We supply bare airframes to small firms that build their own crop-spraying drones. They add motors, pump, controller and battery. We need a folding six-arm frame with its tank for a 10 litre machine.

1. 2,000 a year, at no more than US$300 each. Our customers compare price first.
2. The finished aircraft takes off at 25 kg. Each rotor pulls 120 N at peak. Liquid (10 kg) and battery (4 kg) weigh 140 N together; their mountings must hold three times that.
3. The frame with its tank weighs at most 5.5 kg.
4. The motor units clamp on a 30 mm round tube, need 50 mm of it clear, and put the shaft 53 mm beyond its end. Propellers are 23 inch. Motor leads run inside the arms.
5. Folded without motors, it fits an 850 mm circle and 500 mm of height. One person folds or opens it in three minutes, without tools or loose parts.
6. The battery is a soft 12-cell lithium pack, 50 V full, up to 180 x 150 x 75 mm, with a QS10-S plug. Each motor draws 12 A in hover and 45 A at peak.
7. The tank fills in two minutes, keeps out 2 mm grit, and leaves under 0.5 L when tilted 10 degrees. The pump hose is 12 mm; the pump bracket has four M4 holes, 60 x 40 mm.
8. It survives a level landing at 3 g. The hose fitting stays 30 mm off the ground.
9. It works in sun, pesticide mist and fertiliser, and is rinsed daily.
10. A customer can change a broken arm end or the power wiring without taking the frame apart.
11. The maker is a general product firm with machining, sheet metal, casting, moulding, laminate, welding and electronics work, in house or at regular suppliers.

---

**What the rotors ask**

The propellers set the size. A 23 inch propeller is 584 mm across, and in a regular six-arm ring neighbouring shafts stand as far apart as each stands from the centre. I put the shafts at 631 mm, which leaves 47 mm between tips. The shaft sits 53 mm past the tube, so the tubes end at 578 mm.

At 25 kg each rotor lifts 25 x 9.81 / 6 = 41 N in hover, against 120 N at peak. The arm is held in the hub out to 111 mm, so the peak moment there is 120 N x 0.52 m = 62 N m.

An open frame 1,156 mm across has to fit an 850 mm circle, so the arms must break somewhere. Folding them down is simple, but a hinge 350 mm inboard of the shaft would leave the motor's shaft only about 40 mm over the ground, beside the skids. I fold them sideways instead. Each hinge stands at 281 mm radius and turns 110 degrees, so each outer arm lies just outside its neighbour's hinge and the six close into a ring. The farthest tube corners then stand 376 mm from the centre, a 752 mm circle. A small swinging clip beside each hinge snaps over the neighbour's parked tube. I estimate that it lets go at about 25 N; an arm with its motor weighs about 10 N.

**A joint that does not hang on its pin**

With the rotor 350 mm beyond the pivot, the hinge sees 42 N m. If the pivot carried that, its 30 mm tall knuckle would take at least 42 / 0.030 = 1.4 kN at each end, on a 6 mm eye in whatever the hinge is made of. An over-centre latch is quick, but it puts a similar force on one small hook and needs adjusting as it wears.

So the pivot only guides. The straight arm lies in an open cradle on the hinge body, a strap on the outer arm closes the cradle, and a threaded sleeve screws over both and wedges on a cone at the cradle's end. The sleeve can travel 2 mm further to take up wear. If it holds cradle and strap together as one ring, 36 mm outside and 30.2 mm inside, the stress is 42,000 / 2,312 = 18 MPa. Damp glass-filled nylon breaks at about 100 MPa, but the thread's notches and fatigue are not in that sum. At 12,000 hinges a year, and at this price, moulding beats milling aluminium; the moulds need slides for the socket and the cradle. The thread is 39 x 4 mm, so a sleeve comes off in seven or eight turns and a short slide. It stays on the arm: an O-ring drags on the tube, and the motor unit stops it at the end. Tapped aluminium liners, bonded into the tube ends, give the joint's screws something to hold, and their 18 mm bore passes the motor leads.

**The tubes, where price gives way**

The motor clamp fixes the outside at 30 mm. For the price alone I would choose roll-wrapped phenolic tube with a 1.5 mm wall. I allow it 50 MPa. At the hub the peak gives 62,400 / 912 = 68 MPa, which is too much; that tube would reach its limit at 88 N of thrust. Taking 7 GPa, the rotor would also rise about 20 mm in hover. A 3 mm wall would bring the stress to 40 MPa, but it adds about 0.48 kg, which uses up the mass allowance, narrows the way for the leads, and still bends 12 mm. So I keep the thin wall and make the arms of roll-wrapped carbon-epoxy tube, with most of its fibres lengthwise. I allow it 200 MPa, almost three times the 68 MPa, and at 50 GPa the rotor rises only 20 x 7 / 50 = 3 mm. The top plate is carbon-epoxy sheet too; the other plates are phenolic.

**Hub, battery and tank**

A one-piece moulded hub would need a large tool, and one cracked arm seat would scrap it. I use two routed plates, 38 mm apart, with two pairs of clamp halves on each arm. All 24 halves are sawn from one aluminium extrusion. Seven turned standoffs tie the plates between the arms.

A wiring board sits in the middle. Full throttle is 6 x 45 A plus pump and controller, about 274 A, through two 16 mm2 leads bolted to M6 terminals. A twelve-sided hatch in the top plate clears the board by about 2 mm, so it lifts straight out. Moulded ASA shells cover the hub because they stand the sun.

The battery could ride on top of the hub, but that raises 4 kg above the rotor arms. I leave an 83 mm bay between hub and tank and strap the pack to the tank's top. The leg notches and a 180 mm pack leave too little room there for a second pair of anchors, so a second strap, 30 x 900 mm, runs round the outside of the four legs and across both ends of the pack. The tank hangs from the four splayed legs by nylon clamps, so its load goes up the legs to the bottom plate: 420 N over four M5 screws is 105 N each.

For 2,000 tanks a year I choose rotational moulding in HDPE. Blow moulding is faster, but its tool costs more, and rotational moulding closes the wall round brass inserts laid in the mould. The floor's faces fall at least 15 degrees to a central sump. The filler stands ahead of the hub, where a can reaches it. The legs are 18 x 2 mm phenolic tube and the skids 14 x 1.5 mm 7075 tube, with foam sleeves.

**Putting it together**

The lower clamps go on the bottom plate, then the lower shell, standoffs and leg sockets. Arm halves are bonded aside. The inner arms are laid in and the upper clamps and top plate close over them. Board, battery leads, controller deck and canopy follow, then each outer arm on one pivot bolt. The tank slides up the first leg and the other legs are pushed through its clamps, which are then pinched. Tees and skids follow, and the second battery strap closes round the legs.

**Against the brief**

1. Price: not costed, which has to be done against the US$300 before release. Moulded hinges, one clamp extrusion, phenolic legs and bottom plate and the rotationally moulded tank serve it; the carbon-epoxy arms and top plate work against it.
2. Rotor peak: met by calculation in the tubes and the top plate. At 120 N the tubes see 68 MPa of the 200 MPa I allow. I estimate that a phenolic top plate would reach its 50 MPa at 128 N a rotor, which is too close; the carbon-epoxy one sees 50 x 120 / 128 = 47 MPa, again of 200 MPa. The phenolic bottom plate shares that load, and its stress has yet to be worked out. The locked hinge, the tank's mountings at 420 N and the battery strap at 120 N are to be tested.
3. Mass: not shown yet. An estimated 5.1 kg leaves only 0.4 kg under the limit, so the first frame has to be weighed.
4. Motor seat and propellers: met, with 51 mm of tube clear beyond the parking clip and 47 mm between tips. The leads have an 18 mm way, but bend in the open at a folded hinge, where they need a braided sleeve. When an arm is parked, the next hinge stands only about 7 mm off its motor seat, so folding with a given motor unit on is to be tested.
5. Folded size: met, at 752 mm and 436 mm high. Folding time is to be tested; six sleeves of seven or eight turns are the slow part. No tools or loose parts: met with the motors on, provided they clear the next hinge; missed without them, since a sleeve can slide off a bare tube. Each tube needs a push-on end stop until its motor is fitted.
6. Battery: met for size, with 80 mm of height inside the strap. A 90 mm hard-cased pack will not fit. If the first strap opened in flight, a pack held by it alone could slide out and fall. The second has its own anchorage, the legs: pulled tight, it stops the pack after about 20 mm. The legs lean in, so it can climb only to their sockets, where it still lies across the pack's ends. Its hold is to be tested. Full throttle's 274 A is above the plug's 180 A continuous rating, so how long it may last has to be worked out, and the heating tested. Protection against a short is missed: the motor rail has no fuse, and the plug is the only isolator. A short, say from a lead chafed on a carbon tube, which conducts, could start a fire, but a fuse in the battery lead would stop all six rotors when it opened. So each motor's feed needs its own fuse at the board, rated well above 45 A and able to break the pack's short-circuit current at 50 V. Its type, its heat and room for six among the sockets, dampers and screws have to be worked out, and the battery leads will still rely on their insulation, so each needs a tough outer sleeve, which the model lacks.
7. Tank: I estimate 10.6 L to the brim, too close to 10 L to count as met until a moulded tank is measured. The strainer's 1.5 mm slots meet the grit limit. They pass 0.6 x 360 mm2 x 0.79 m/s = 0.17 L/s, so 10 L takes about a minute: met. A can poured faster overflows the basket into the air gap round it. A 2.5 mm gap would pass 2 mm grit there, so it is about 1 mm; ribs keep the basket within 0.3 mm of centre, so the gap's wide side is at most 1.4 mm and the grit limit is met there too. I estimate 0.2 to 0.35 L left over, to be tested. The 12 mm hose fitting and the four M4 pump holes, 60 x 40 mm apart, are met. There is no baffle, so a half-full tank will slosh; flight trials must settle whether it needs one. The outlet cap's thread ends in a thin edge at its relief groove, which may chip and has to be cut back.
8. Landing: at 3 g each leg takes 184 N, of which 63 N acts across it. Over 205 mm up to the rear tank clamp that is 12.9 N m, or 36 MPa in the tube. That is within 50 MPa only while the tank keeps the legs from spreading; without its help they would see 63 N x 0.346 m = 22 N m at the sockets, or 60 MPa. So the landing is to be tested, with the nylon joints and the tank's ledges. If these let the legs spread, the skids need a cross tie. A landing on the skid tips alone is not covered, and the legs would give first. The hose fitting clears the ground by 39 mm: met.
9. Weather: to be tested, also where the carbon-epoxy touches the aluminium clamps, which it can corrode when wet; a glass-fibre ply should part them. The canopy seam has no gasket and needs one, and cut phenolic edges take up water until they are sealed. The board is to be varnished on both sides after soldering, with its contacts masked, but that is not in the model yet; the shell has a drain.
10. Service: met. One pivot bolt frees an outer arm, and the board comes out through the hatch.
11. Maker: its trades cover most pieces; whether its suppliers also extrude the clamps and mould tanks rotationally has to be asked.

The model below does not have the six motor fuses yet. I will not release it before they are in.

design.py (build123d, millimetres) builds the pieces and their assembly, and ends with product, the parts list, where each made piece names the folder of its shop programs. Its other words: bodies: what moves as one, the first standing still; joins: how the copies of a body hold; joints: a tree, each at 0 in the pose drawn; after: joints that move first; holds_by: the pair that keeps a setting, or hand, or load; flexible: thin and springy; stops: copies that meet at the end of a range; followers: pushed along until they touch; cables: drawn only; order: each copy with the way it comes from, and how far; show: about six seconds of the product at work; comes_out: pulls right out; in_place: wound, tied or threaded where it sits; limbs: a latch, tab or flap that bends as part of its piece; carries: the load of its use; yearly: how many are made in a year; spec: the ratings, loads, sizes and flows of such a product; tools: tool points with their payload. Part 1 of 3:

FILE: design.py
"""Folding six-arm frame of a 10 litre spraying drone, as sold: without motors, pump, avionics and battery."""
import functools
import math

from build123d import *


# ---- Skeleton
ARMS = 6
ARM_Z = 390  # arm axes above the floor
HINGE_R = 281  # hub centre to the fold pivots, along the arm
PIVOT_Y = 19.5  # a pivot stands this far beside its tube
FOLD = 110  # degrees from straight to parked
ARM_END = 297  # pivot to the tube's end
SKID_X, SKID_Z = 217, 15
LEG_Y, SPLAY = 48, 20

TUBE_D, TUBE_WALL = 30, 1.5
TUBE_R = TUBE_D / 2
ROOT_R = 58  # hub centre to the inner tube's root
SOCKET_FLOOR = -11  # from here on, x runs outward from the pivot's foot on the straight arm
OUTER_START = 16
LINER_D, LINER_WALL, LINER_L, LINER_CHAMFER = 26.6, 4.3, 40, 0.4  # tapped liners, bonded into the tube ends with 0.2 of epoxy
LINER_HOLES = (8, 30)  # from the liner's hinge end
LINER_SPIGOT = 4  # the outer liner enters the tongue's collar so far
SOCKET_SCREWS = [SOCKET_FLOOR - s for s in LINER_HOLES]
STRAP_SCREWS = [OUTER_START - LINER_SPIGOT + s for s in LINER_HOLES]

# ---- Fold joint
DRAFT, SLIDE_DRAFT = 1, 0.6
GATE_FLAT = 0.2  # a round lug is flattened where its gate is trimmed
SOCKET_MOUTH, SOCKET_R, SOCKET_RIBS, RIB_R = -51, 17.7, (-35.5, -24.5), 18.4
SEAT_Z = 17.3  # flats under the socket's screws
BLOCK_X, BLOCK_R = (-13, 14), 19.3
LUG_Y, LUG_TOP, WEB_X = 30, 20, -9
SLOT = TUBE_R + 0.1  # half the cradle's opening, and half the gap between the lugs
CRADLE_R, CRADLE_EDGE, CRADLE_END, CRADLE_CORNER = 18, 6, 55, 5
BOND, LEAD_IN = 0.1, 0.6  # the epoxy's thickness in a seat; the chamfer on a fork or lug
TAPER_L, TAPER = 4, 0.2  # the sleeve wedges on this cone: length, and radius lost a millimetre
PITCH, THREAD_R, THREAD_CREST, THREAD_FLANK = 4, 19.5, 1, 15  # stub trapezoidal thread 39 x 4
THREAD_X, THREAD_TURNS, THREAD_PLAY = 25, 4, 0.25
KEEPER_TURNS = (5, 6)  # two more turns on the tongue keep the parked sleeve
SOCKET_LONG_RIBS = (62, 118, 242, 298)  # degrees round the socket
LEAD_WAY = 22  # the motor leads pass the socket's floor here
KNUCKLE_R, KNUCKLE_Z, COLLAR_BORE, STRAP_START = 6, 15, 24, 9.5
KNUCKLE_WEB = [(-3.5, 6), (1.5, 6), (1.5, PIVOT_Y), (-3.5, PIVOT_Y)]  # down to the collar
KNUCKLE_GUSSET = [(1, 21.5), (11.5, 13), (13.5, 15.5), (3.4, 23.6)]  # across to the strap
COLLAR_CUT = ((-8, 12), (10, -15))  # the tongue's slanted end
BUSH_D, BUSH_BORE, BUSH_L, EYE_D = 5.9, 4.1, 30.4, 6  # it enters the fork with 0.2 of play, which the bolt takes up
BUSH_FLANGE, BUSH_SEAT = (7.8, 1), (8.2, 0.9)  # it hangs by this flange in the eye's recess: diameter and height
PIVOT_HEAD_Z, PIVOT_NUT_Z = 19.5, -18
STRAP_SEAT = 16.3  # flats under the strap's screws
M4_HEAD_BORE, M3_HEAD_BORE, M3_PIVOT = 8.2, 6.1, 3.2

SLEEVE_R, SLEEVE_L, FLANGE_R, FLANGE_L = 23.2, 44, 24.8, 3
SLEEVE_FREE, SLEEVE_PARKED, SLEEVE_LOCKED = 57, 45, 17  # where its mouth stands
TAKE_UP = 2  # it can screw on so much further, to take up play and wear on the cone
SLEEVE_MOUTH_R, SLEEVE_RECESS = 20.3, (22.6, 2)  # the thread's chamfer; radius and depth of the recess inside the flange
SLEEVE_THREAD, SLEEVE_RELIEF = (3.2, 30), 6  # the thread's start and end, and its run-out
SLEEVE_LIP = (15.6, 2)  # radius and length of the far end's bore
FLUTE_BANDS, FLUTES, FLUTE_STEP, FLUTE_DEPTH = 6, 8, 5.4, 0.4
RING_L, RING_SCREW_R, RING_SCREWS, RING_SEAT = 4, 20, 3, 2
ORING_CORD, ORING_GROOVE = 2, (16.7, 2.4)  # drag ring in the sleeve

CLIP_AT = (4.5, -26)
CLIP_T, CLIP_TOP, CLIP_LUG, CLIP_WAIST = 8, 15, 8, (27, 11.5)
CLIP_PLAY = 0.1  # between the eyes and the lug, until the screw takes it up
JAW_T, JAW_ROOT_AT = (2.5, 2.4, 2.2), 118  # a jaw's thickness at root, crown and lip; degrees from the mouth to its root
JAW_CATCH, JAW_TIP = 1.6, 11.5  # each jaw springs aside by the catch as the tube passes, at about 25 N
JAW_PLAY = 0.2  # behind their lips the jaws stand so far off the parked tube, so they take no set
CLIP_CELLS, CLIP_CELL, CLIP_RIB = 5, 6.4, 1.6
CLIP_PAD = [  # middle, width, span in y and half height of the pad behind the clip, its three ribs and the lug's neck
    (0, 14, (-20, -17.4), 14), (-5.4, 2.2, (-19, -12), 13.5), (5.4, 2.2, (-19, -12), 13.5), (0, 1.8, (-19.5, -12), 13.7), (0, 4.5, (CLIP_AT[1], -19), CLIP_LUG - LEAD_IN)]
CLIP_ANGLE = FOLD - 360 / ARMS - 90  # square to the neighbour's parked tube
_s, _c = math.sin(math.radians(FOLD - 90)), math.cos(math.radians(FOLD - 90))
CLIP_REACH = (HINGE_R * _c + PIVOT_Y * _s + PIVOT_Y - (HINGE_R + CLIP_AT[0]) * math.cos(math.radians(CLIP_ANGLE))
              - CLIP_AT[1] * math.sin(math.radians(CLIP_ANGLE)))

# ---- Hub shells, about the hub centre on the arm axes
FACE_R, SHELL_WALL, SHELL_DRAFT, SHELL_CORNER = 121, 2.2, 1.5, 4
NOSE, TAIL_Y, SHOULDER_X, WAIST, CHEEK_Y = (28.5, -128), 116, 98, (111, 37), 30  # corners of the plan
WING_DOME, PANEL_DOME, SCOOP_DOME = (50.5, 330), (42, 370), (52, 280)  # crown height, radius
RIDGE, RIDGE_SLOPE, RIDGE_R, RIM_R = (57, 45.5), 52, 4, 2
SCOOP_Y, SPOILER = 29, (5, 1.5)  # half a scoop's width; the spoiler's depth and height
FLOOR_Z, CHINE_Z = -35, -22
CHIN_X, CHIN_Y, CHIN_Z = 47, (-110, -88), -46.5
DRAIN_D = 4  # in the chin; behind it the underside is flat over the battery
WINDOW_X, WINDOW_Y, WINDOW_Z = 68, (26, 73), -20  # the legs leave through these; the bottom plate roofs them
PORT_D, COLLAR_D, COLLAR_T = 35, 42, 4
LIP_T, LIP_H, LIP_PLAY = 1, 2, 0.25  # locates the canopy
POSTS = [(x, -118) for x in (-14, 14)]  # the canopy's nose plugs into grommets here
POST_Z, POST_D, POST_TOP, POST_HOLE = 2, 16.8, 1.5, 8  # height, diameter, the top's thickness and its hole
STUD_BALL, STUD_NECK, STUD_HEX, STUD_LIP = 6.2, 5, 2.5, 1.5  # the canopy's ball studs, and their grommets' flanges
LATCH_X, LATCH_Z, LATCH_W, LATCH_DEEP = 25, 5.5, 9, 8  # two screws from behind hold its tail to lugs on the lower shell

# ---- Inside the hub
CLAMP_W, CLAMP_H, CLAMP_L, CLAMP_GAP, CLAMP_BOLT = 46, 19, 23, 0.4, 19
CLAMP_AT = (72, 99.5)
BOTTOM_T, PLATE_T = 3, 2
PLATE_EDGE = [(24, 93), (34, 109), (40, 109)]  # a quarter's start, and how it goes on in each plate
TOP_EDGE, BOTTOM_EDGE = [(93, 80), (107, 33), (115, 26)], [(95.5, 80), (108.2, 35), (117.3, 28.6)]
HATCH_R = 57  # the power board lifts out through the top plate
STANDOFF_D, STANDOFF_THREAD, STANDOFF_DRILLED = 6, 10, 12
STANDOFF_R, TAIL_STANDOFF = 65, (17, 88)  # between the arms; at the tail a pair, with the battery leads between them
BOARD_R, BOARD_T, BOARD_LIFT, MOTOR_SOCKET_R = 53, 2, 10, 41  # the sockets' mouths face the tubes
BOARD_SCREWS = [(x, y) for x in (-42, 42) for y in (-24, 24)]
TERMINAL_X, TERMINAL_D, TERMINAL_H, TERMINAL_SPIGOT = 11, 13, 11, 8  # the battery leads are bolted to these
LUG_T, LUG_REACH, LUG_TUBE, WASHER_T = 2, 24, 7.5, 1.6
DAMPERS = [(x, y) for x in (-28, 28) for y in (-17, 17)]
DAMPER_D, DAMPER_H, DAMPER_HOLE, DECK = 12, 20, 5, (68, 46)
LEAD_D, LEAD_X, GROMMET_X, GROMMET_HOLE = 8, 4.2, 10, 12  # the battery leads run side by side, and leave singly at the tail
TIE_Y, TIE_W, TIE_T, TIE_HOLE, PAD = 70, 3.6, 1.2, 5, (20, 8)  # a tie holds them to a rubber pad under the top plate

# ---- Landing gear
LEG_D, LEG_WALL = 18, 2
SKID_D, SKID_WALL, SKID_L = 14, 1.5, 388
FOAM_D, FOAM_L = 30, 74
LEG_TOP = (ARM_Z - CLAMP_H - BOTTOM_T - SKID_Z) / math.cos(math.radians(SPLAY))  # along the leg, skid axis to bottom plate
LEG_SOCKET_D, LEG_SOCKET_L, LEG_SEAT, LEG_FLANGE_T = 23, 30, 6, 5  # seat and flange
LEG_BOLT, LEG_EAR, LEG_SLIT = (13.2, 24.5), (4.6, 5.2), 2  # the pinch bolt, inward and down the leg; the ear's radius and half thickness
LEG_PLAY = 0.1  # the socket's bore, before it is pinched
LEG_FLANGE_X, LEG_FLANGE_Y = (-13.4, 17), 21  # inward from the leg's axis, and to each side
LEG_SCREWS = [(x, y) for x in (-11.5, 5) for y in (-16.5, 16.5)]
TEE_R, TEE_TOP, TEE_FLOOR, TEE_BOSS, TEE_SLIT = 11.2, 30, 13.5, (9.2, 11), 2  # the boss round the skid: radius, half length
TEE_SCREWS = ((0, 10.1, 7.5), (13.6, 25, 5))  # along the skid, up the leg, half the grip
TEE_NUT_SINK = 2  # the lock nuts lie so much deeper than the heads
HANGER_R, HANGER_L, HANGER_SCREWS = 11.1, 16, (-3.8, 3.8)  # the tank's clamps
HANGER_EAR, HANGER_TAB = (13.3, 4.2), (14, 5)  # the ear's reach and half thickness; the tab's width and thickness
HANGER_GUSSET, HANGER_PLAY = (8, 5), 0.2  # the gusset's start from the tank's screw, and its width; the bore's play before it is pinched

# ---- Tank, in the frame's coordinates
TANK_WALL, TANK_EDGE = 3, 8
TANK_TOP, DECK_Z, TANK_BOTTOM = 272, 280, 120
SUMP_Z, SUMP, FLOOR_Y = 96, 25, (-70, 156)  # the floor falls 15 degrees from all sides to a sump of this half width
LEDGE_Z, LEDGE_SCREW_X = (195, 211), 120  # front and rear ledges; the front ones' screws
NECK_Y, NECK_D = -200, 70
OUTLET_Y, OUTLET_D = sum(FLOOR_Y) / 2, 33
NECK_H, NECK_PITCH, NECK_RIDGE, NECK_TURNS, NECK_FLANK, NECK_CREST = 18, 4, 2, 1.5, 15, 1  # both necks' trapezoidal threads
CAP_R, CAP_H, CAP_WALL, CAP_RIBS, GASKET_T = 37.5, 19.5, 2.8, 20, 2
CAP_PLAY, CAP_GROOVE = 0.4, 1.3  # a side, for necks that mould 1% large or small; the width of the thread's root
CAP_RELIEF = 6  # the caps' threads are cut on the lathe and run out in this groove
STRAINER_FLANGE, STRAINER_DEPTH = 1.5, 32
STRAP_SCREW, STRAP_LIFT = (96, 19), 3
STRAP_W, STRAP_T, STRAP_SLOT = 30, 1.5, 4
STRAP_SLOT_X = STRAP_SCREW[0] + 0.5  # the strap pulls in line with the screws
PUMP_X, PUMP_AT = 30, (30, 70)  # M4 inserts for the pump's bracket, up the floor's slope behind the sump

STRETCH, FOAM_STRETCH = 0.4, 1.2  # rubber and foam are made this much tight for their seats
CLEAR = {2.5: 2.7, 3: 3.4, 4: 4.5, 5: 5.5}  # clearance holes
BASE = (Align.CENTER, Align.CENTER, Align.MIN)
HANG = (Align.CENTER, Align.CENTER, Align.MAX)
tan = lambda degrees: math.tan(math.radians(degrees))


# ================================================================ helpers
def outline(points, plane=Plane.XY, radius=0):
    with BuildSketch(plane) as sketch:
        with BuildLine():
            Polyline(*points, close=True)
        make_face()
        if radius:
            fillet(sketch.vertices(), radius)
    return sketch.sketch


def both_sides(half):
    return [*half, *((-x, y) for x, y in reversed(half))]


def drafted(sketch, half, angle=DRAFT):
    """A sketch drawn out to both sides of the parting, with draft."""
    with BuildPart() as solid:
        extrude(sketch, amount=half, taper=angle)
        mirror(about=Plane(sketch.faces()[0]))
    return solid.part


def pin(d, length, at, along, tip=None):
    """A cylinder from a point along a direction; with tip, a cone to that diameter."""
    plane = Plane(at, z_dir=along)
    return Solid.make_cylinder(d / 2, length, plane) if tip is None else Solid.make_cone(d / 2, tip / 2, length, plane)


def slab(x, y, z):
    return Solid.make_box(x[1] - x[0], y[1] - y[0], z[1] - z[0], Plane((x[0], y[0], z[0])))


def nut_pocket(flats, depth, at, along):
    with BuildPart() as pocket:
        with BuildSketch(Plane(at, x_dir=(0, 0, 1) if along[1] else (0, 1, 0), z_dir=along)):
            RegularPolygon(flats / 2 + 0.05, 6, major_radius=False)
        extrude(amount=depth, taper=-DRAFT)
    return pocket.part


def ridge(foot, crest, width, flank, pitch, z, start, sweep_angle, lean=0):
    """A length of right-handed thread about Z, one turn at most. It crosses +X at z; width is that of its crest."""
    low = width / 2 + abs(crest - foot) * tan(flank)
    section = outline([(foot, -low), (crest + width * tan(lean), -width / 2), (crest, width / 2), (foot, low)], Plane.XZ).face()
    path = Wire(Edge.make_helix(pitch, pitch * sweep_angle / 360, foot))
    return Pos(0, 0, z + pitch * start / 360) * Solid.sweep(section, path, is_frenet=True).rotate(Axis.Z, start)


def thread_arc(x, start, sweep_angle, play=0.0):
    """A length of the lock thread, about X. It crosses +Y at x; angles run from +Y toward +Z."""
    return Plane.YZ.location * ridge(CRADLE_R - 0.5, THREAD_R + play, THREAD_CREST + 1.6 * play, THREAD_FLANK, PITCH, x, start, sweep_angle)


def tube(d, wall, length):
    with BuildPart() as stock:
        with BuildSketch():
            Circle(d / 2)
            Circle(d / 2 - wall, mode=Mode.SUBTRACT)
        extrude(amount=length)
    return stock.part


# ================================================================ arms
INNER_L = HINGE_R + SOCKET_FLOOR - ROOT_R
OUTER_L = ARM_END - OUTER_START
INNER_HOLES = [((0, side * TUBE_R, INNER_L - s), (0, -side, 0), CLEAR[4]) for s in LINER_HOLES for side in (1, -1)]
INNER_HOLES.append(((0, TUBE_R, CLAMP_AT[0] - ROOT_R), (0, -1, 0), 3.2))  # for the limit screw
OUTER_HOLES = [((TUBE_R, 0, s - LINER_SPIGOT), (-1, 0, 0), CLEAR[3]) for s in LINER_HOLES]
LINER_TAPS = [((0, side * LINER_D / 2, s), (0, -side, 0), 4) for s in LINER_HOLES for side in (1, -1)]
LINER_TAPS += [((LINER_D / 2, 0, s), (-1, 0, 0), 3) for s in LINER_HOLES]


def drilled_tube(d, wall, length, holes):
    with BuildPart() as piece:
        add(tube(d, wall, length))
        for at, along, hole in holes:
            add(pin(hole, d / 2, at, along), mode=Mode.SUBTRACT)
    return piece.part


def make_inner_tube():
    return drilled_tube(TUBE_D, TUBE_WALL, INNER_L, INNER_HOLES)


def make_outer_tube():
    return drilled_tube(TUBE_D, TUBE_WALL, OUTER_L, OUTER_HOLES)


def make_tube_liner():
    with BuildPart() as liner:
        add(tube(LINER_D, LINER_WALL, LINER_L))
        chamfer(liner.edges().filter_by(GeomType.CIRCLE), LINER_CHAMFER)
        for at, along, thread in LINER_TAPS:
            add(pin(thread, LINER_D / 2, at, along), mode=Mode.SUBTRACT)
    return liner.part


CRADLE_TIP = [(CRADLE_END - TAPER_L, CRADLE_R), (CRADLE_END, CRADLE_R - TAPER_L * TAPER)]
SOCKET_BORE = TUBE_R + BOND


def socket_bore():
    """The inner tube's seat, and the way for the motor leads beyond it."""
    with BuildPart() as bore:
        revolve(outline([(SOCKET_MOUTH - 1, 0), (SOCKET_MOUTH - 1, SOCKET_BORE + 1.5), (SOCKET_MOUTH + 0.5, SOCKET_BORE),
                         (SOCKET_FLOOR, SOCKET_BORE), (SOCKET_FLOOR, LEAD_WAY / 2), (WEB_X + 0.5, LEAD_WAY / 2), (WEB_X + 0.5, 0)]), Axis.X)
    return bore.part


def cradle_slot(reach=40):
    """The room in which the outer tube swings home, between the lugs and along the cradle."""
    with BuildPart() as slot:
        with BuildSketch(Plane.YZ.offset(WEB_X - 1)):
            Circle(SLOT)
            add(outline([(0, SLOT), (0, -SLOT), (reach, -SLOT - reach * tan(SLIDE_DRAFT)), (reach, SLOT + reach * tan(SLIDE_DRAFT))]))
        extrude(amount=CRADLE_END - WEB_X + 1)
        split(bisect_by=Plane((WEB_X, 0, 0), z_dir=(1, tan(SLIDE_DRAFT), 0)))
    return slot.part


def cradle_opening(reach=30):
    """What lies beyond the cradle's open edge and its rounded corners."""
    c = CRADLE_CORNER
    with BuildPart() as opening:
        with BuildSketch():
            with BuildLine():
                Polyline((CRADLE_END - c, CRADLE_EDGE), (BLOCK_X[1] - 2, CRADLE_EDGE), (BLOCK_X[1] - 2, reach), (CRADLE_END, reach), (CRADLE_END, CRADLE_EDGE - 0.8 * c))
                RadiusArc((CRADLE_END - c, CRADLE_EDGE), (CRADLE_END, CRADLE_EDGE - 0.8 * c), 1.1 * c)
            make_face()
        extrude(amount=LUG_TOP + 1, both=True)
    return opening.part


def fork_mouth(reach=LUG_Y):
    """The chamfers that lead the knuckle in between the lugs."""
    run = 2 * LEAD_IN
    section = [(BLOCK_X[1] - run, -SLOT), (BLOCK_X[1] + run, -SLOT - 2 * LEAD_IN), (BLOCK_X[1] + run, SLOT + 2 * LEAD_IN), (BLOCK_X[1] - run, SLOT)]
    with BuildPart() as mouth:
        for y in (CRADLE_EDGE, reach):
            grow = y * tan(SLIDE_DRAFT)
            with BuildSketch(Plane.XZ.offset(-y)):
                add(outline([(x, z + math.copysign(grow, z)) for x, z in section]))
        loft()
    return mouth.part


def make_hinge_body():
    x0, x1 = BLOCK_X
    barrel = [(SOCKET_MOUTH, 0), (SOCKET_MOUTH + 0.3, RIB_R), (SOCKET_MOUTH + 1.5, RIB_R), (SOCKET_MOUTH + 2, SOCKET_R)]
    for x in SOCKET_RIBS:
        barrel += [(x - 0.8, SOCKET_R), (x - 0.5, RIB_R), (x + 0.5, RIB_R), (x + 0.8, SOCKET_R)]
    barrel += [(x0 - 1.5, SOCKET_R), (x0 + 1, BLOCK_R), (x1 - 1, BLOCK_R), (x1 - 0.7, CRADLE_R), *CRADLE_TIP, (CRADLE_END, 0)]
    cx, cy = CLIP_AT
    with BuildPart() as body:
        revolve(outline(barrel), Axis.X)
        for k in range(THREAD_TURNS):
            add(thread_arc(THREAD_X + k * PITCH, 60, 240))
        add(cradle_opening(), mode=Mode.SUBTRACT)
        with Locations(*(Rot(a, 0, 0) for a in SOCKET_LONG_RIBS)):
            add(pin(1.6, x0 - SOCKET_MOUTH - 0.5, (SOCKET_MOUTH + 1, SOCKET_R - 0.25, 0), (1, 0, 0)))
        with BuildSketch(mode=Mode.PRIVATE) as lugs:
            with Locations(((x0 + x1) / 2, 1)):
                Rectangle(x1 - x0, LUG_Y - 1, align=(Align.CENTER, Align.MIN))
            fillet(lugs.vertices().group_by(Axis.Y)[-1], 3.5)
        block = drafted(lugs.sketch, LUG_TOP)
        add(block.fillet(1, block.edges().filter_by(lambda e: abs(e.center().Z) > LUG_TOP - 0.1)))
        for middle, width, span, half in CLIP_PAD:
            add(drafted(outline(both_sides([(width / 2, y) for y in span])).moved(Pos(cx + middle, 0, 0)), half))
        for way in (1, -1):  # the clip's lug
            lug = pin(CLIP_T, CLIP_LUG, (cx, cy, 0), (0, 0, way), CLIP_T - 2 * CLIP_LUG * tan(DRAFT))
            add(lug.chamfer(LEAD_IN, None, lug.edges().sort_by(Axis.Z, reverse=way < 0)[-1:]))
        split(bisect_by=Plane((0, cy - CLIP_T / 2 + GATE_FLAT, 0), z_dir=(0, 1, 0)))
        add([socket_bore(), cradle_slot(), fork_mouth()], mode=Mode.SUBTRACT)
        add(pin(M3_PIVOT, 2 * CLIP_LUG, (cx, cy, -CLIP_LUG), (0, 0, 1)), mode=Mode.SUBTRACT)
        for side in (1, -1):
            for x in SOCKET_SCREWS:
                add([pin(CLEAR[4], 20, (x, 0, 0), (0, 0, side)), pin(M4_HEAD_BORE, 3, (x, 0, side * SEAT_Z), (0, 0, side))], mode=Mode.SUBTRACT)
            add(pin(BUSH_BORE, LUG_TOP, (0, PIVOT_Y, 0), (0, 0, side)), mode=Mode.SUBTRACT)
        add(pin(M4_HEAD_BORE, 3, (0, PIVOT_Y, PIVOT_HEAD_Z), (0, 0, 1)), mode=Mode.SUBTRACT)
        add(nut_pocket(7, 4, (0, PIVOT_Y, PIVOT_NUT_Z), (0, 0, -1)), mode=Mode.SUBTRACT)
    return body.part


def tongue_seat(reach=1):
    """The outer tube's seat along the strap, and the recess for its liner; both are bonded."""
    with BuildPart() as seat:
        x, r, bed = OUTER_START - LINER_SPIGOT, LINER_D / 2 + BOND, TUBE_R + BOND / 2
        revolve(outline([(x, 0), (x, r), (OUTER_START - 0.3, r), (OUTER_START, r + 0.3), (OUTER_START, bed), (CRADLE_END + reach, bed), (CRADLE_END + reach, 0)]), Axis.X)
    return seat.part


def tongue_mouth():
    """What lies behind the collar's slanted end, and the collar's bore."""
    (xa, ya), (xb, yb) = COLLAR_CUT
    with BuildPart() as mouth:
        extrude(outline([(xa - 20, ya), (xa - 20, yb - 1), (xb + (xb - xa) / (ya - yb), yb - 1), (xa, ya)]), amount=TUBE_R + 1, both=True)
        add(pin(COLLAR_BORE, 30, (OUTER_START - LINER_SPIGOT, 0, 0), (-1, 0, 0), COLLAR_BORE + 0.8))
    return mouth.part


def tongue_holes(reach=4):
    return [pin(CLEAR[3], 5, (x, STRAP_SEAT, 0), (0, -1, 0)) + pin(M3_HEAD_BORE, reach, (x, STRAP_SEAT, 0), (0, 1, 0)) for x in STRAP_SCREWS]


def tongue_moulding():
    back, edge = COLLAR_CUT[0][0], CRADLE_EDGE + 0.3
    with BuildPart() as tongue:
        revolve(outline([(STRAP_START, 0), (STRAP_START + 0.5, CRADLE_R), *CRADLE_TIP, (CRADLE_END, 0)]), Axis.X)
        for k in (*range(THREAD_TURNS), *KEEPER_TURNS):
            add(thread_arc(THREAD_X + k * PITCH, -65, 130))
        add(slab((-1, CRADLE_END + 1), (edge, 30), (0.1 - TUBE_R, TUBE_R - 0.1)), mode=Mode.INTERSECT)
        revolve(outline([(back, 0), (back + 0.5, TUBE_R), (OUTER_START, TUBE_R), (OUTER_START, 0)]), Axis.X)
        add([pin(2 * KNUCKLE_R, KNUCKLE_Z, (0, PIVOT_Y, 0), (0, 0, way), 2 * (KNUCKLE_R - KNUCKLE_Z * tan(DRAFT))) for way in (1, -1)])
        add(drafted(outline(KNUCKLE_WEB), KNUCKLE_Z - 0.4))
        add(drafted(outline(KNUCKLE_GUSSET), KNUCKLE_Z - 4))
        add([tongue_seat(), tongue_mouth()], mode=Mode.SUBTRACT)
        add([pin(EYE_D - 1, KNUCKLE_Z, (0, PIVOT_Y, 0), (0, 0, way), EYE_D - 0.5) for way in (1, -1)], mode=Mode.SUBTRACT)
        add(pin(BUSH_SEAT[0], BUSH_SEAT[1], (0, PIVOT_Y, KNUCKLE_Z), (0, 0, -1)), mode=Mode.SUBTRACT)
        add(tongue_holes(), mode=Mode.SUBTRACT)
        split(bisect_by=Plane((0, PIVOT_Y + KNUCKLE_R - GATE_FLAT, 0), z_dir=(0, -1, 0)))
    return tongue.part


def make_hinge_tongue():
    with BuildPart() as tongue:
        add(tongue_moulding())
        add(pin(EYE_D, 2 * KNUCKLE_Z, (0, PIVOT_Y, -KNUCKLE_Z), (0, 0, 1)), mode=Mode.SUBTRACT)
    return tongue.part


def make_pivot_bush():
    d, high = BUSH_FLANGE
    with BuildPart() as bush:
        Cylinder(BUSH_D / 2, BUSH_L, align=BASE)
        with Locations((0, 0, BUSH_L)):
            Cylinder(d / 2, high, align=HANG)
        ends = bush.edges().filter_by(GeomType.CIRCLE).sort_by(Axis.Z)
        chamfer([ends[0], ends[-1]], 0.3)
        Cylinder(BUSH_BORE / 2, BUSH_L, align=BASE, mode=Mode.SUBTRACT)
    return bush.part


SLEEVE_MINOR, SLEEVE_MAJOR = CRADLE_R + THREAD_PLAY, THREAD_R + THREAD_PLAY
SLEEVE_CONE = CRADLE_END - TAPER_L + TAKE_UP - SLEEVE_LOCKED  # where the wedge starts
WEDGE_R = CRADLE_R - TAKE_UP * TAPER + 0.01
SLEEVE_INSIDE = [(SLEEVE_RECESS[1], SLEEVE_MOUTH_R), (SLEEVE_THREAD[0], SLEEVE_MINOR), (SLEEVE_THREAD[1] + 1, SLEEVE_MINOR), (SLEEVE_CONE, WEDGE_R),
                 (SLEEVE_L - SLEEVE_LIP[1], WEDGE_R - TAPER * (SLEEVE_L - SLEEVE_LIP[1] - SLEEVE_CONE)), (SLEEVE_L - SLEEVE_LIP[1], SLEEVE_LIP[0]), (SLEEVE_L, SLEEVE_LIP[0])]
RING_HOLES = [(RING_SCREW_R * math.cos(a), RING_SCREW_R * math.sin(a)) for a in (math.radians(60 + 360 / RING_SCREWS * k) for k in range(RING_SCREWS))]


@functools.cache
def sleeve_outside():
    """The sleeve along X from its mouth, fluted, with its recess and the screw holes but without its bore."""
    lean = (SLEEVE_L - FLANGE_L) * tan(DRAFT)
    root, tip = SLEEVE_R + lean / 2, SLEEVE_R - lean / 2
    with BuildPart() as sleeve:
        revolve(outline([(0, 0), (0, FLANGE_R), (FLANGE_L - 0.8, FLANGE_R - 0.1), (FLANGE_L, root), (SLEEVE_L, tip), (SLEEVE_L, 0)]), Axis.X)
        flute = pin(1.7, SLEEVE_L, (FLANGE_L + 1, root + 0.85 - FLUTE_DEPTH, 0), (1, -tan(DRAFT), 0), 1.9)
        add([flute.rotate(Axis.X, 360 / FLUTE_BANDS * (band + 0.5) + FLUTE_STEP * (k - (FLUTES - 1) / 2)) for band in range(FLUTE_BANDS) for k in range(FLUTES)], mode=Mode.SUBTRACT)
        add([pin(1.8, 6, (SLEEVE_L, y, z), (-1, 0, 0)) for y, z in RING_HOLES], mode=Mode.SUBTRACT)
        add(pin(2 * SLEEVE_RECESS[0], SLEEVE_RECESS[1], (0, 0, 0), (1, 0, 0), 2 * SLEEVE_RECESS[0] - 1), mode=Mode.SUBTRACT)
    return sleeve.part


def make_lock_sleeve():
    end = SLEEVE_THREAD[1]
    with BuildPart() as sleeve:
        add(sleeve_outside())
        revolve(outline([(SLEEVE_RECESS[1], 0), *SLEEVE_INSIDE, (SLEEVE_L, 0)]), Axis.X, mode=Mode.SUBTRACT)
        add(pin(2 * SLEEVE_MAJOR + 0.2, SLEEVE_RELIEF, (end, 0, 0), (1, 0, 0)), mode=Mode.SUBTRACT)
        first = (THREAD_X - SLEEVE_PARKED) % PITCH
        for k in range(int(end / PITCH) + 2):
            add(thread_arc(first + k * PITCH, -150, 360, THREAD_PLAY), mode=Mode.SUBTRACT)
    return sleeve.part


def make_sleeve_ring():
    bore, (groove_r, groove_l) = TUBE_R + 0.25, ORING_GROOVE
    with BuildPart() as ring:
        Cone(SLEEVE_R, SLEEVE_R - 0.1, RING_L, align=BASE)
        fillet(ring.edges().sort_by(Axis.Z)[-1], 2)
        revolve(outline([(0, 0), (groove_r, 0), (groove_r, groove_l), (bore, groove_l), (bore, RING_L - 0.4), (bore + 0.4, RING_L), (0, RING_L)], Plane.XZ), Axis.Z, mode=Mode.SUBTRACT)
        with BuildSketch(Plane.XY.offset(RING_SEAT)):  # notches for the screws' heads
            with PolarLocations(RING_SCREW_R + 3, RING_SCREWS, 60):
                SlotCenterToCenter(6, 4.6)
        extrude(amount=RING_L, mode=Mode.SUBTRACT)
        add([pin(2.4, RING_L, (x, y, 0), (0, 0, 1)) for x, y in RING_HOLES], mode=Mode.SUBTRACT)
    return ring.part


def make_parking_clip():
    """X runs from its pivot to the jaws."""
    half, grip, fork = CLIP_T / 2, TUBE_R + JAW_PLAY, CLIP_LUG + CLIP_PLAY / 2
    root, crown, end = (grip + t for t in JAW_T)
    on = lambda r, a: (CLIP_REACH + r * math.cos(math.radians(a)), r * math.sin(math.radians(a)))
    lip = math.degrees(math.asin((TUBE_R - JAW_CATCH) / grip))
    tip = CLIP_REACH + JAW_TIP
    with BuildPart() as clip:
        with BuildSketch(Plane.XZ, mode=Mode.PRIVATE) as side:
            with BuildLine():
                Polyline((half + 0.5, 0), (half + 0.5, fork), (0.8, fork), (0.8, CLIP_TOP), (half + 1.5, CLIP_TOP))
                ThreePointArc((half + 1.5, CLIP_TOP), CLIP_WAIST, on(root, JAW_ROOT_AT))
                ThreePointArc(on(root, JAW_ROOT_AT), on(crown, 90), on(end, lip + 6))
                Polyline(on(end, lip + 6), (tip - 0.5, TUBE_R + 1.4), (tip, TUBE_R - 0.3), on(grip, lip))  # lead-in
                ThreePointArc(on(grip, lip), on(grip, 120), on(TUBE_R, 180))
                mirror(about=Plane.XZ)
            make_face()
        add(drafted(side.sketch, half))
        for z in (fork, -CLIP_TOP):  # the two eyes
            add(pin(CLIP_T, CLIP_TOP - fork, (0, 0, z), (0, 0, 1)))
        with BuildSketch(Plane.XZ, mode=Mode.PRIVATE) as cells:  # cored from both faces, leaving a grid of ribs
            with Locations((CLIP_WAIST[0] - 1.8, 0)):
                with GridLocations(CLIP_CELL + CLIP_RIB, CLIP_TOP + CLIP_RIB, CLIP_CELLS, 2):
                    Rectangle(CLIP_CELL, CLIP_TOP)
            with Locations((CLIP_REACH, 0)):
                Circle(end, mode=Mode.SUBTRACT)
            with BuildLine():
                ThreePointArc((half + 2.5, CLIP_TOP - 2.4), (CLIP_WAIST[0], CLIP_WAIST[1] - 2.2), on(root - 2.2, JAW_ROOT_AT))
                mirror(about=Plane.XZ)
                for x, z in ((half + 2.5, CLIP_TOP - 2.4), on(root - 2.2, JAW_ROOT_AT)):
                    Line((x, z), (x, -z))
            make_face(mode=Mode.INTERSECT)
        for way in (1, -1):
            extrude(cells.sketch.moved(Pos(0, way * 1, 0)), amount=half, dir=(0, way, 0), mode=Mode.SUBTRACT)
        add(pin(M3_PIVOT, 2 * CLIP_TOP, (0, 0, -CLIP_TOP), (0, 0, 1)), mode=Mode.SUBTRACT)
        split(bisect_by=Plane.YZ.offset(GATE_FLAT - half))
    return clip.part


# ================================================================ hub
ARM_ANGLES = [360 / ARMS * k for k in range(ARMS)]
LEG_TOP_X = SKID_X - LEG_TOP * math.sin(math.radians(SPLAY))
turned = lambda x, y, a: (x * math.cos(math.radians(a)) - y * math.sin(math.radians(a)), x * math.sin(math.radians(a)) + y * math.cos(math.radians(a)))
STANDOFFS = [turned(STANDOFF_R, 0, a + 180 / ARMS) for a in ARM_ANGLES if a + 180 / ARMS != 90] + both_sides([TAIL_STANDOFF])
CLAMP_BOLTS = [turned(r, t, a) for a in ARM_ANGLES for r in CLAMP_AT for t in (-CLAMP_BOLT, CLAMP_BOLT)]
LIMIT_SCREWS = [turned(CLAMP_AT[0], 0, a) for a in ARM_ANGLES]
FLANGE_SCREWS = [(side * (LEG_TOP_X + x), end * LEG_Y + y) for side in (1, -1) for end in (-1, 1) for x, y in LEG_SCREWS]


def shell_plan(inset=0.0):
    """The shells' outline at their seam: six arm faces, a nose, a flat tail and a cheek at each side."""
    face_y = lambda x: (FACE_R - x * math.cos(math.radians(60))) / math.sin(math.radians(60))
    face_x = lambda y: (FACE_R - y * math.sin(math.radians(60))) / math.cos(math.radians(60))
    half = [NOSE, (NOSE[0] + 13, -face_y(NOSE[0] + 13)), (SHOULDER_X, -face_y(SHOULDER_X)), (WAIST[0], -WAIST[1]), (FACE_R, -CHEEK_Y),
            (FACE_R, CHEEK_Y), WAIST, (SHOULDER_X, face_y(SHOULDER_X)), (face_x(TAIL_Y), TAIL_Y)]
    with BuildSketch() as plan:
        add(outline(both_sides(half)))
        if inset:
            offset(amount=-inset, kind=Kind.INTERSECTION)
        fillet(plan.vertices(), SHELL_CORNER)
    return plan.sketch


def dome(crown, radius, inset):
    return Solid.make_sphere(radius - inset, Plane((0, 0, crown - radius), x_dir=(0, 0, -1), z_dir=(1, 0, 0)))


def walled(roof, inset):
    """The shells' outline drawn up to a roof; on the outside the rim is rounded."""
    with BuildPart() as solid:
        extrude(shell_plan(inset), amount=60, taper=SHELL_DRAFT)
        add(roof, mode=Mode.INTERSECT)
        if not inset:
            fillet(solid.edges().filter_by(lambda e: e.bounding_box().min.Z > 1 and e.length < 100), RIM_R)
    return solid.part


def roof(inset):
    """Two domed wings, and the sunk panel between them."""
    run = 1 / tan(RIDGE_SLOPE)
    ridge = RIDGE[0] + inset / math.sin(math.radians(RIDGE_SLOPE))
    with BuildPart() as top:
        add(slab((-130, 130), (-135, 135), (-20, 60)))
        add(dome(*WING_DOME, inset), mode=Mode.INTERSECT)
        with BuildPart(mode=Mode.SUBTRACT):
            extrude(outline(both_sides([(ridge + (z - RIDGE[1]) * run, z) for z in (5, 60)]), Plane.XZ), amount=140, both=True)
            add(dome(*PANEL_DOME, inset), mode=Mode.SUBTRACT)
        fillet(top.edges().filter_by(lambda e: e.length > 250 and abs(e.center().X) < 70 and abs(e.center().Y) < 20), RIDGE_R)
    return top.part


@functools.cache
def canopy_solid(inset=0.0):
    """The canopy's outside, or with an inset the room inside it."""
    scoop = SCOOP_Y + inset
    with BuildPart() as canopy:
        add(walled(roof(inset), inset))
        with BuildPart(mode=Mode.SUBTRACT):  # a shallow scoop over each side arm
            for side in (1, -1):
                extrude(outline(both_sides([(scoop - 9, 18), (scoop + 7, 50)]), Plane.YZ.offset(side * 64)), amount=62, dir=(side, 0, 0))
            add(walled(dome(*SCOOP_DOME, inset), inset), mode=Mode.SUBTRACT)
        if not inset:  # a low spoiler across the tail
            z = PANEL_DOME[0] - TAIL_Y ** 2 / (2 * PANEL_DOME[1])
            lip = [(TAIL_Y - 1 - SPOILER[0], z - 1.5), (TAIL_Y - 1 - SPOILER[0], z), (TAIL_Y - 3.5, z + SPOILER[1]), (TAIL_Y - 1.6, z + SPOILER[1]), (TAIL_Y - 1.2, z - 4)]
            extrude(outline(lip, Plane.YZ), amount=41, both=True)
    return canopy.part


def arm_ports(d):
    return [pin(d, 12, (*turned(FACE_R - 8, 0, a), 0), (*turned(1, 0, a), 0)) for a in ARM_ANGLES]


def lead_ports(d):
    return [pin(d, 8, (x, TAIL_Y - 5, 0), (0, 1, 0)) for x in (-GROMMET_X, GROMMET_X)]


STUD_Z = POST_Z + STUD_LIP + STUD_HEX  # the face of the canopy's bosses
LATCH_SEAT = TAIL_Y - 0.4  # a flat under each screw's head
LATCH_FACE = TAIL_Y - SHELL_WALL - 0.3  # the lugs' back, which a land inside the canopy bears on
LATCHES = (-LATCH_X, LATCH_X)


def latch_holes(reach=2):
    """Through the canopy's tail."""
    return [pin(CLEAR[3], 3, (x, LATCH_SEAT, LATCH_Z), (0, -1, 0)) + pin(M3_HEAD_BORE, reach, (x, LATCH_SEAT, LATCH_Z), (0, 1, 0)) for x in LATCHES]


def make_canopy():
    with BuildPart() as canopy:
        add(canopy_solid())
        add(canopy_solid(SHELL_WALL), mode=Mode.SUBTRACT)
        add([slab((x - 3.5, x + 3.5), (LATCH_FACE, TAIL_Y - 1), (LIP_H + 0.3, LATCH_Z + 8)) for x in LATCHES])
        extrude(shell_plan(SHELL_WALL - LIP_T - LIP_PLAY), amount=LIP_H + 0.3, taper=SHELL_DRAFT, mode=Mode.SUBTRACT)
        with BuildPart():  # bosses for the inserts
            add([pin(7.4, 24, (x, y, STUD_Z), (0, 0, 1), 8.2) for x, y in POSTS])
            add(dome(*PANEL_DOME, SHELL_WALL / 2), mode=Mode.INTERSECT)
        with BuildPart(mode=Mode.SUBTRACT):
            add([pin(4, 6.5, (x, y, STUD_Z), (0, 0, 1)) for x, y in POSTS])
            add([pin(3.7, 20, (x, y, STUD_Z + 6.5), (0, 0, 1), 3) for x, y in POSTS])
            add(dome(*PANEL_DOME, SHELL_WALL - 0.3), mode=Mode.INTERSECT)
        add([*arm_ports(PORT_D), *lead_ports(GROMMET_HOLE), *latch_holes()], mode=Mode.SUBTRACT)
    return canopy.part


@functools.cache
def tub(inset=0.0):
    """The lower shell's outside, or with an inset the room inside it. It is built upside down."""
    with BuildPart() as shell:
        extrude(shell_plan(inset), amount=-FLOOR_Z - inset, taper=SHELL_DRAFT)
        for side in (1, -1):  # the cheeks' chines
            split(bisect_by=Plane((side * (FACE_R - inset * math.sqrt(2)), 0, -CHINE_Z), z_dir=(-side, 0, -1)))
        less = inset * tan(35)
        chin = both_sides([(CHIN_X - less, CHIN_Y[0] + less), (CHIN_X - less, CHIN_Y[1] - less)])
        extrude(outline(chin, Plane.XY.offset(-FLOOR_Z - inset), radius=7 - less), amount=FLOOR_Z - CHIN_Z, taper=20)
        mirror(about=Plane.XY, mode=Mode.REPLACE)
    return shell.part


CUP_Z = -CLAMP_H - BOTTOM_T  # the shell's cups bear on the bottom plate
LATCH_TOP = LATCH_Z + LATCH_W / 2 - 0.5


def leg_windows(top, grow=0.0):
    with BuildPart() as windows:
        with BuildSketch(Plane.XY.offset(FLOOR_Z)):
            with Locations(*((side * (WINDOW_X + 30), end * sum(WINDOW_Y) / 2) for side in (1, -1) for end in (1, -1))):
                RectangleRounded(60 + 2 * grow, WINDOW_Y[1] - WINDOW_Y[0] + 1 + 2 * grow, 5 + grow)
        extrude(amount=top - FLOOR_Z, taper=3)
    return windows.solids()


def latch_lugs(inset=0.0):
    """The lugs for the canopy's screws, which rise from the floor against the tail; with an inset, the wells that core them."""
    top = LATCH_Z - 4 if inset else LATCH_TOP
    spread = (top - FLOOR_Z) * tan(SLIDE_DRAFT)
    front, back = LATCH_FACE - LATCH_DEEP + inset, LATCH_FACE - (inset and 1.5)
    with BuildPart() as lug:
        for z, grow in ((FLOOR_Z, 2 * spread), (top, 0)):
            with BuildSketch(Plane.XY.offset(z)):
                Rectangle(LATCH_W - 2 * inset + grow, back - front + grow)
        loft()
    return [Pos(x, (front + back) / 2, 0) * lug.part for x in LATCHES]


def latch_pins(reach=1):
    """The holes for their inserts."""
    return [pin(4, 6.5 + reach, (x, LATCH_FACE - 6.5, LATCH_Z), (0, 1, 0)) for x in LATCHES]


def shell_recesses():
    """What is open to the outside of the lower shell: wells, leg windows and the drain."""
    wells = [pin(7, 24, (x, y, CUP_Z - SHELL_WALL), (0, 0, -1), 8) for x, y in STANDOFFS]
    wells += [pin(CLEAR[3], SHELL_WALL, (x, y, CUP_Z), (0, 0, -1)) for x, y in STANDOFFS]
    wells += [pin(POST_D - 4, 40, (x, y, POST_Z - POST_TOP), (0, 0, -1), POST_D - 3) for x, y in POSTS]
    wells += [pin(POST_HOLE, POST_TOP, (x, y, POST_Z), (0, 0, -1)) for x, y in POSTS]
    wells.append(pin(DRAIN_D, SHELL_WALL, (0, sum(CHIN_Y) / 2, CHIN_Z), (0, 0, 1)))
    return [*wells, *latch_lugs(1.8), *leg_windows(WINDOW_Z)]


def make_lower_shell():
    with BuildPart() as shell:
        add(tub())
        with BuildPart(mode=Mode.SUBTRACT):
            add(tub(SHELL_WALL))
            add([pin(10.6, 26, (x, y, CUP_Z), (0, 0, -1), 11.8) for x, y in STANDOFFS], mode=Mode.SUBTRACT)
            add([pin(POST_D, 40, (x, y, POST_Z), (0, 0, -1), POST_D + 1) for x, y in POSTS], mode=Mode.SUBTRACT)
            add(leg_windows(CUP_Z, SHELL_WALL), mode=Mode.SUBTRACT)  # walls round the windows, up to the plate
        add([pin(POST_D, POST_Z, (x, y, POST_Z), (0, 0, -1), POST_D + POST_Z / 40) for x, y in POSTS])
        add(latch_lugs())
        with BuildPart():  # lip, broken at the ports
            extrude(shell_plan(SHELL_WALL - LIP_T), amount=LIP_H)
            extrude(shell_plan(SHELL_WALL), amount=LIP_H, mode=Mode.SUBTRACT)
            add([*arm_ports(COLLAR_D + 2), *lead_ports(2 * GROMMET_X + 1)], mode=Mode.SUBTRACT)
        add([*arm_ports(PORT_D), *lead_ports(GROMMET_HOLE), *latch_pins(), *shell_recesses()], mode=Mode.SUBTRACT)
    return shell.part


COLLAR_GROOVE, COLLAR_LIP = SHELL_WALL + 0.5, (38.5, 2)


def make_arm_collar():
    """Along Z, from the shell's face outward."""
    back = -COLLAR_GROOVE - COLLAR_LIP[1]
    with BuildPart() as collar:
        with BuildSketch(Plane.XZ):
            with BuildLine():
                Polyline((COLLAR_D / 2, 0), (PORT_D / 2, 0), (PORT_D / 2, -COLLAR_GROOVE), (COLLAR_LIP[0] / 2, -COLLAR_GROOVE), (COLLAR_LIP[0] / 2 - 1, back),
                         (TUBE_R - STRETCH / 2, back), (TUBE_R - STRETCH / 2, COLLAR_T), (COLLAR_D / 2 - COLLAR_T, COLLAR_T))
                RadiusArc((COLLAR_D / 2 - COLLAR_T, COLLAR_T), (COLLAR_D / 2, 0), COLLAR_T)
            make_face()
        revolve(axis=Axis.Z)
    return collar.part


# Routed plates: thickness, outline, windows with their corner radius, and holes by diameter.
plate_outline = lambda quarter: both_sides([*((x, -y) for x, y in quarter), *reversed(quarter)])
HATCH = [turned(HATCH_R, 0, 15 + 30 * k) for k in range(12)]
PLATE_CORNER = 3
TIE_X = (PAD[0] + TIE_T) / 2
_deck = both_sides([(DECK[0] / 2, y * DECK[1] / 2) for y in (-1, 1)])
_slot = [(STRAP_SLOT_X + sx * STRAP_SLOT / 2, sy * (STRAP_W + 1) / 2) for sx, sy in ((1, -1), (1, 1), (-1, 1), (-1, -1))]
_x, _y = STRAP_SCREW
PLATES = {
    "bottom": dict(t=BOTTOM_T, edge=plate_outline(PLATE_EDGE + BOTTOM_EDGE), windows=[], holes={CLEAR[3]: [*CLAMP_BOLTS, *STANDOFFS, *BOARD_SCREWS], CLEAR[4]: FLANGE_SCREWS}),
    "top": dict(t=PLATE_T, edge=plate_outline(PLATE_EDGE + TOP_EDGE), windows=[(HATCH, 8)], holes={CLEAR[3]: [*CLAMP_BOLTS, *LIMIT_SCREWS, *STANDOFFS], TIE_HOLE: [(x, TIE_Y) for x in (-TIE_X, TIE_X)]}),
    "deck": dict(t=PLATE_T, edge=_deck, windows=[], holes={DAMPER_HOLE: DAMPERS}),
    "strap": dict(t=PLATE_T, edge=[(_x + 7, -_y - 5), (_x + 7, _y + 5), (_x - 12, _y + 5), (_x - 12, -_y - 5)], windows=[(_slot, 1.6)], holes={CLEAR[3]: [(_x, -_y), (_x, _y)]}),
}


def routed(t, edge, windows, holes):
    with BuildPart() as plate:
        with BuildSketch():
            add(outline(edge, radius=PLATE_CORNER))
            for points, radius in windows:
                add(outline(points, radius=radius), mode=Mode.SUBTRACT)
            for d, spots in holes.items():
                with Locations(*spots):
                    Circle(d / 2, mode=Mode.SUBTRACT)
        extrude(amount=t)
    return plate.part


def make_bottom_plate():
    return routed(**PLATES["bottom"])


def make_top_plate():
    return routed(**PLATES["top"])


def make_controller_deck():
    return routed(**PLATES["deck"])


def make_strap_plate():
    return routed(**PLATES["strap"])


def clamp_section():
    """Half a root clamp, seen along the tube: its foot is at y = -CLAMP_H."""
    w = CLAMP_W / 2
    with BuildSketch() as section:
        add(outline(both_sides([(w, -CLAMP_H), (w, -CLAMP_GAP)])))
        Circle(TUBE_R, mode=Mode.SUBTRACT)
        fillet(section.vertices(), 0.5)
    return section.sketch


def root_clamp(holes):
    with BuildPart() as clamp:
        extrude(clamp_section(), amount=CLAMP_L / 2, both=True)
        add([pin(d, CLAMP_H, (x, -CLAMP_H, 0), (0, 1, 0)) for x, d in holes], mode=Mode.SUBTRACT)
    return clamp.part


def make_lower_clamp():
    return root_clamp([(x, 3) for x in (-CLAMP_BOLT, CLAMP_BOLT)])  # tapped M3


def make_upper_clamp():
    return root_clamp([(-CLAMP_BOLT, CLEAR[3]), (0, 3), (CLAMP_BOLT, CLEAR[3])])  # tapped M3 for the limit screw


def make_standoff():
    with BuildPart() as standoff:
        Cylinder(STANDOFF_D / 2, 2 * CLAMP_H, align=BASE)
        chamfer(standoff.edges().filter_by(GeomType.CIRCLE), 0.3)
        for z, way in ((0, 1), (2 * CLAMP_H, -1)):
            add([pin(3, STANDOFF_THREAD, (0, 0, z), (0, 0, way)), pin(2.5, STANDOFF_DRILLED, (0, 0, z), (0, 0, way))], mode=Mode.SUBTRACT)
    return standoff.part


TERMINALS, TERMINAL_HOLE = [(-TERMINAL_X, 0), (TERMINAL_X, 0)], TERMINAL_SPIGOT + 0.2
BOARD_OUTLINE = [turned(BOARD_R / math.cos(math.radians(15)), 0, 15 + 30 * k) for k in range(12)]


def make_power_board():
    with BuildPart() as board:
        with BuildSketch():
            add(outline(BOARD_OUTLINE))
            for d, spots in ((3.2, BOARD_SCREWS), (DAMPER_HOLE, DAMPERS), (TERMINAL_HOLE, TERMINALS)):
                with Locations(*spots):
                    Circle(d / 2, mode=Mode.SUBTRACT)
        extrude(amount=BOARD_T)
    return board.part


# ================================================================ landing gear
FOAM_WALL = (FOAM_D - SKID_D + FOAM_STRETCH) / 2
LEG_L = round(LEG_TOP - LEG_SEAT - TEE_FLOOR, 1)


def make_leg():
    """Along Z, from its foot."""
    return tube(LEG_D, LEG_WALL, LEG_L)


def make_skid():
    return tube(SKID_D, SKID_WALL, SKID_L)


def make_foam_sleeve():
    return tube(FOAM_D, FOAM_WALL, FOAM_L)

# A leg socket lies with Z down its leg and X inward; this is the face that bears on the bottom plate.
FLANGE_FACE = Plane((0, 0, 0), x_dir=(math.cos(math.radians(SPLAY)), 0, -math.sin(math.radians(SPLAY))), z_dir=(math.sin(math.radians(SPLAY)), 0, math.cos(math.radians(SPLAY))))
LEG_HOLES = [FLANGE_FACE.from_local_coords((-x, y, 0)) for x, y in LEG_SCREWS]
flange_point = lambda x, down: (x, down / math.cos(math.radians(SPLAY)) - x * tan(SPLAY))  # x and z, so far under that face
LEG_HOLLOW, LEG_GRIP = 15, 4  # the hollow above the leg's seat; half the pinch bolt's grip


def socket_leg_core(reach=0):
    """The bore with its flat floor and lead-in, and the slit."""
    r, mouth = (LEG_D + LEG_PLAY) / 2, LEG_SOCKET_L + reach + 0.1
    with BuildPart() as core:
        revolve(outline([(0, LEG_SEAT), (r, LEG_SEAT), (r, LEG_SOCKET_L - LEAD_IN), (r + LEAD_IN, LEG_SOCKET_L), (r + LEAD_IN, mouth), (0, mouth)], Plane.XZ), Axis.Z)
        slit = [(LEG_SLIT / 2 + (z - LEG_SOCKET_L) * tan(SLIDE_DRAFT), z) for z in (LEG_SEAT + 3, mouth)]
        extrude(outline(both_sides(slit), Plane.YZ), amount=LEG_BOLT[0] + LEG_EAR[0] + 2, dir=(1, 0, 0))
    return core.part


def socket_hollow():
    return pin(LEG_HOLLOW, 2 * LEG_SEAT, (0, 0, LEG_SEAT), (0, 0, -1), LEG_HOLLOW + 0.4)


@functools.cache
def leg_socket_moulding():
    """A slit clamp on a flange. The pocket in either side of its ear takes the pinch bolt's nut or head."""
    (x, z), (ear_r, ear_y) = LEG_BOLT, LEG_EAR
    with BuildPart() as socket:
        under = LEG_FLANGE_T + LEG_SCREWS[-1][1] * tan(SLIDE_DRAFT)  # so that it has its thickness at the screws
        section = [flange_point(end, down) for end, down in zip((*LEG_FLANGE_X, *reversed(LEG_FLANGE_X)), (-1, -1, under, under))]
        add(drafted(outline(section, Plane.XZ), LEG_FLANGE_Y, SLIDE_DRAFT))
        fillet(socket.edges().filter_by(lambda e: abs(e.center().Y) > LEG_FLANGE_Y - 0.1 and e.length < 2 * LEG_FLANGE_T), 4)
        add(pin(LEG_SOCKET_D + 1, LEG_SOCKET_L + LEG_SEAT, (0, 0, -LEG_SEAT), (0, 0, 1), LEG_SOCKET_D))
        with BuildSketch(Plane.XZ, mode=Mode.PRIVATE) as ear:
            with Locations((x, z)):
                Circle(ear_r)
                Rectangle(x / 2, 2 * ear_r, align=(Align.MAX, Align.CENTER))
        add(drafted(ear.sketch, ear_y))
        split(bisect_by=FLANGE_FACE)
        add([socket_leg_core(), socket_hollow(), pin(CLEAR[3], 2 * ear_y, (x, -ear_y, z), (0, 1, 0))], mode=Mode.SUBTRACT)
        add([nut_pocket(5.5, 6, (x, way * LEG_GRIP, z), (0, way, 0)) for way in (1, -1)], mode=Mode.SUBTRACT)
    return socket.part


def make_leg_socket():
    with BuildPart() as socket:
        add(leg_socket_moulding())
        add([pin(CLEAR[4], LEG_FLANGE_T + 1, at, FLANGE_FACE.z_dir) for at in LEG_HOLES], mode=Mode.SUBTRACT)
    return socket.part


def tee_leg_core():
    """The seat in which a leg is bonded, and the slit that lets the tee pinch leg and skid."""
    r = (LEG_D + BOND) / 2
    with BuildPart() as core:
        revolve(outline([(0, TEE_FLOOR), (r, TEE_FLOOR), (r, TEE_TOP - 0.5), (r + 0.5, TEE_TOP), (0, TEE_TOP)], Plane.XZ), Axis.Z)
        extrude(outline(both_sides([(TEE_SLIT / 2 - 0.3, 0), (TEE_SLIT / 2, TEE_TOP)]), Plane.XZ), amount=20, both=True)
        add([pin(3.2, 6, (x, y, TEE_FLOOR), (0, 0, -1), 2.8) for x in (-4.2, 4.2) for y in (-4.6, 4.6)])  # cores out the floor
        add(tee_skid_core(), mode=Mode.SUBTRACT)
    return core.part


def tee_skid_core():
    return pin(SKID_D, 60, (0, -TEE_BOSS[1], 0), (0, 1, 0))


def make_skid_tee():
    """Z runs up the leg, Y along the skid."""
    (boss_r, boss_l), (ear_y, ear_z, ear_x) = TEE_BOSS, TEE_SCREWS[1]
    with BuildPart() as tee:
        revolve(outline([(0, 0), (boss_r, 0), (TEE_R, TEE_FLOOR + 0.5), (TEE_R, TEE_TOP), (0, TEE_TOP)], Plane.XZ), Axis.Z)
        revolve(outline([(0, -boss_l), (boss_r - 0.6, -boss_l), (boss_r, -boss_l + 1), (boss_r, boss_l - 1), (boss_r - 0.6, boss_l), (0, boss_l)]), Axis.Y)
        with BuildSketch(Plane.YZ, mode=Mode.PRIVATE) as ear:
            with Locations((ear_y, ear_z)):
                Circle(4.2)
                Rectangle(5, 8.4, align=(Align.MAX, Align.CENTER))
        add(drafted(ear.sketch, ear_x + 0.5))
        add([tee_leg_core(), tee_skid_core()], mode=Mode.SUBTRACT)
        for y, z, x in TEE_SCREWS:
            add([pin(CLEAR[2.5], 30, (-15, y, z), (1, 0, 0)), pin(5, 8, (x, y, z), (1, 0, 0), 5.2), nut_pocket(5, 8, (TEE_NUT_SINK - x, y, z), (-1, 0, 0))], mode=Mode.SUBTRACT)
    return tee.part


# A tank clamp lies with Z up its leg and X outward; its tab is level and lies on the tank's ledge.
HANGER_AT = [(z + HANGER_TAB[1] / 2 - SKID_Z) / math.cos(math.radians(SPLAY)) for z in LEDGE_Z]  # along the front and rear legs
HANGER_REACH = SKID_X - HANGER_AT[0] * math.sin(math.radians(SPLAY)) - LEDGE_SCREW_X
HANGER_LOW = -6
HANGER_HOLE = FLANGE_FACE.from_local_coords((-HANGER_REACH, 0, -HANGER_TAB[1] / 2))


def hanger_core(reach=0):
    """The bore, with a lead-in where the leg enters from below, and the slit."""
    r, top = (LEG_D + HANGER_PLAY) / 2, HANGER_LOW + HANGER_L
    with BuildPart() as core:
        revolve(outline([(0, top), (r, top), (r, HANGER_LOW + LEAD_IN), (r + LEAD_IN, HANGER_LOW), (r + LEAD_IN, HANGER_LOW - reach - 0.1), (0, HANGER_LOW - reach - 0.1)], Plane.XZ), Axis.Z)
        extrude(outline(both_sides([(1 + 0.2 * reach / HANGER_L, HANGER_LOW - reach), (0.8, top)]), Plane.YZ), amount=HANGER_EAR[0] + 5, dir=(1, 0, 0))
    return core.part


def tank_clamp_moulding():
    (ear_x, ear_y), (tab_w, tab_t) = HANGER_EAR, HANGER_TAB
    middle = HANGER_LOW + HANGER_L / 2
    with BuildPart() as clamp:
        add(pin(2 * HANGER_R, HANGER_L, (0, 0, HANGER_LOW), (0, 0, 1)))
        with BuildSketch(Plane.XZ, mode=Mode.PRIVATE) as ear:
            with Locations((ear_x - 1, middle)):
                RectangleRounded(9.6, HANGER_L - 0.6, 3)
        add(drafted(ear.sketch, ear_y))
        with BuildPart():
            with BuildSketch(FLANGE_FACE):
                with Locations((-HANGER_REACH / 2 - 2, 0)):
                    SlotCenterToCenter(HANGER_REACH - 4, tab_w)
            extrude(amount=tab_t / 2, both=True)
        start = FLANGE_FACE.from_local_coords((HANGER_GUSSET[0] - HANGER_REACH, 0, -tab_t / 2))
        with BuildSketch(mode=Mode.PRIVATE) as gusset:  # sweeps from under the tab down to the ring's foot
            with BuildLine():
                Polyline((start.X, start.Z), (start.X + 0.5, start.Z + 2), (1 - HANGER_R, HANGER_LOW + HANGER_L - 4), (1 - HANGER_R, HANGER_LOW + 0.2), (-HANGER_R - 1, HANGER_LOW + 0.2))
                RadiusArc((start.X, start.Z), (-HANGER_R - 1, HANGER_LOW + 0.2), 20)
            make_face()
        add(drafted(gusset.sketch, HANGER_GUSSET[1] / 2).rotate(Axis.X, 90))
        add(hanger_core(), mode=Mode.SUBTRACT)
        for z in HANGER_SCREWS:
            add([pin(CLEAR[2.5], 20, (ear_x, -10, middle + z), (0, 1, 0)), nut_pocket(5, 3, (ear_x, ear_y - 1.5, middle + z), (0, 1, 0))], mode=Mode.SUBTRACT)
    return clamp.part


def make_tank_clamp():
    with BuildPart() as clamp:
        add(tank_clamp_moulding())
        add(pin(CLEAR[5], 10, HANGER_HOLE, FLANGE_FACE.z_dir), mode=Mode.SUBTRACT)
    return clamp.part
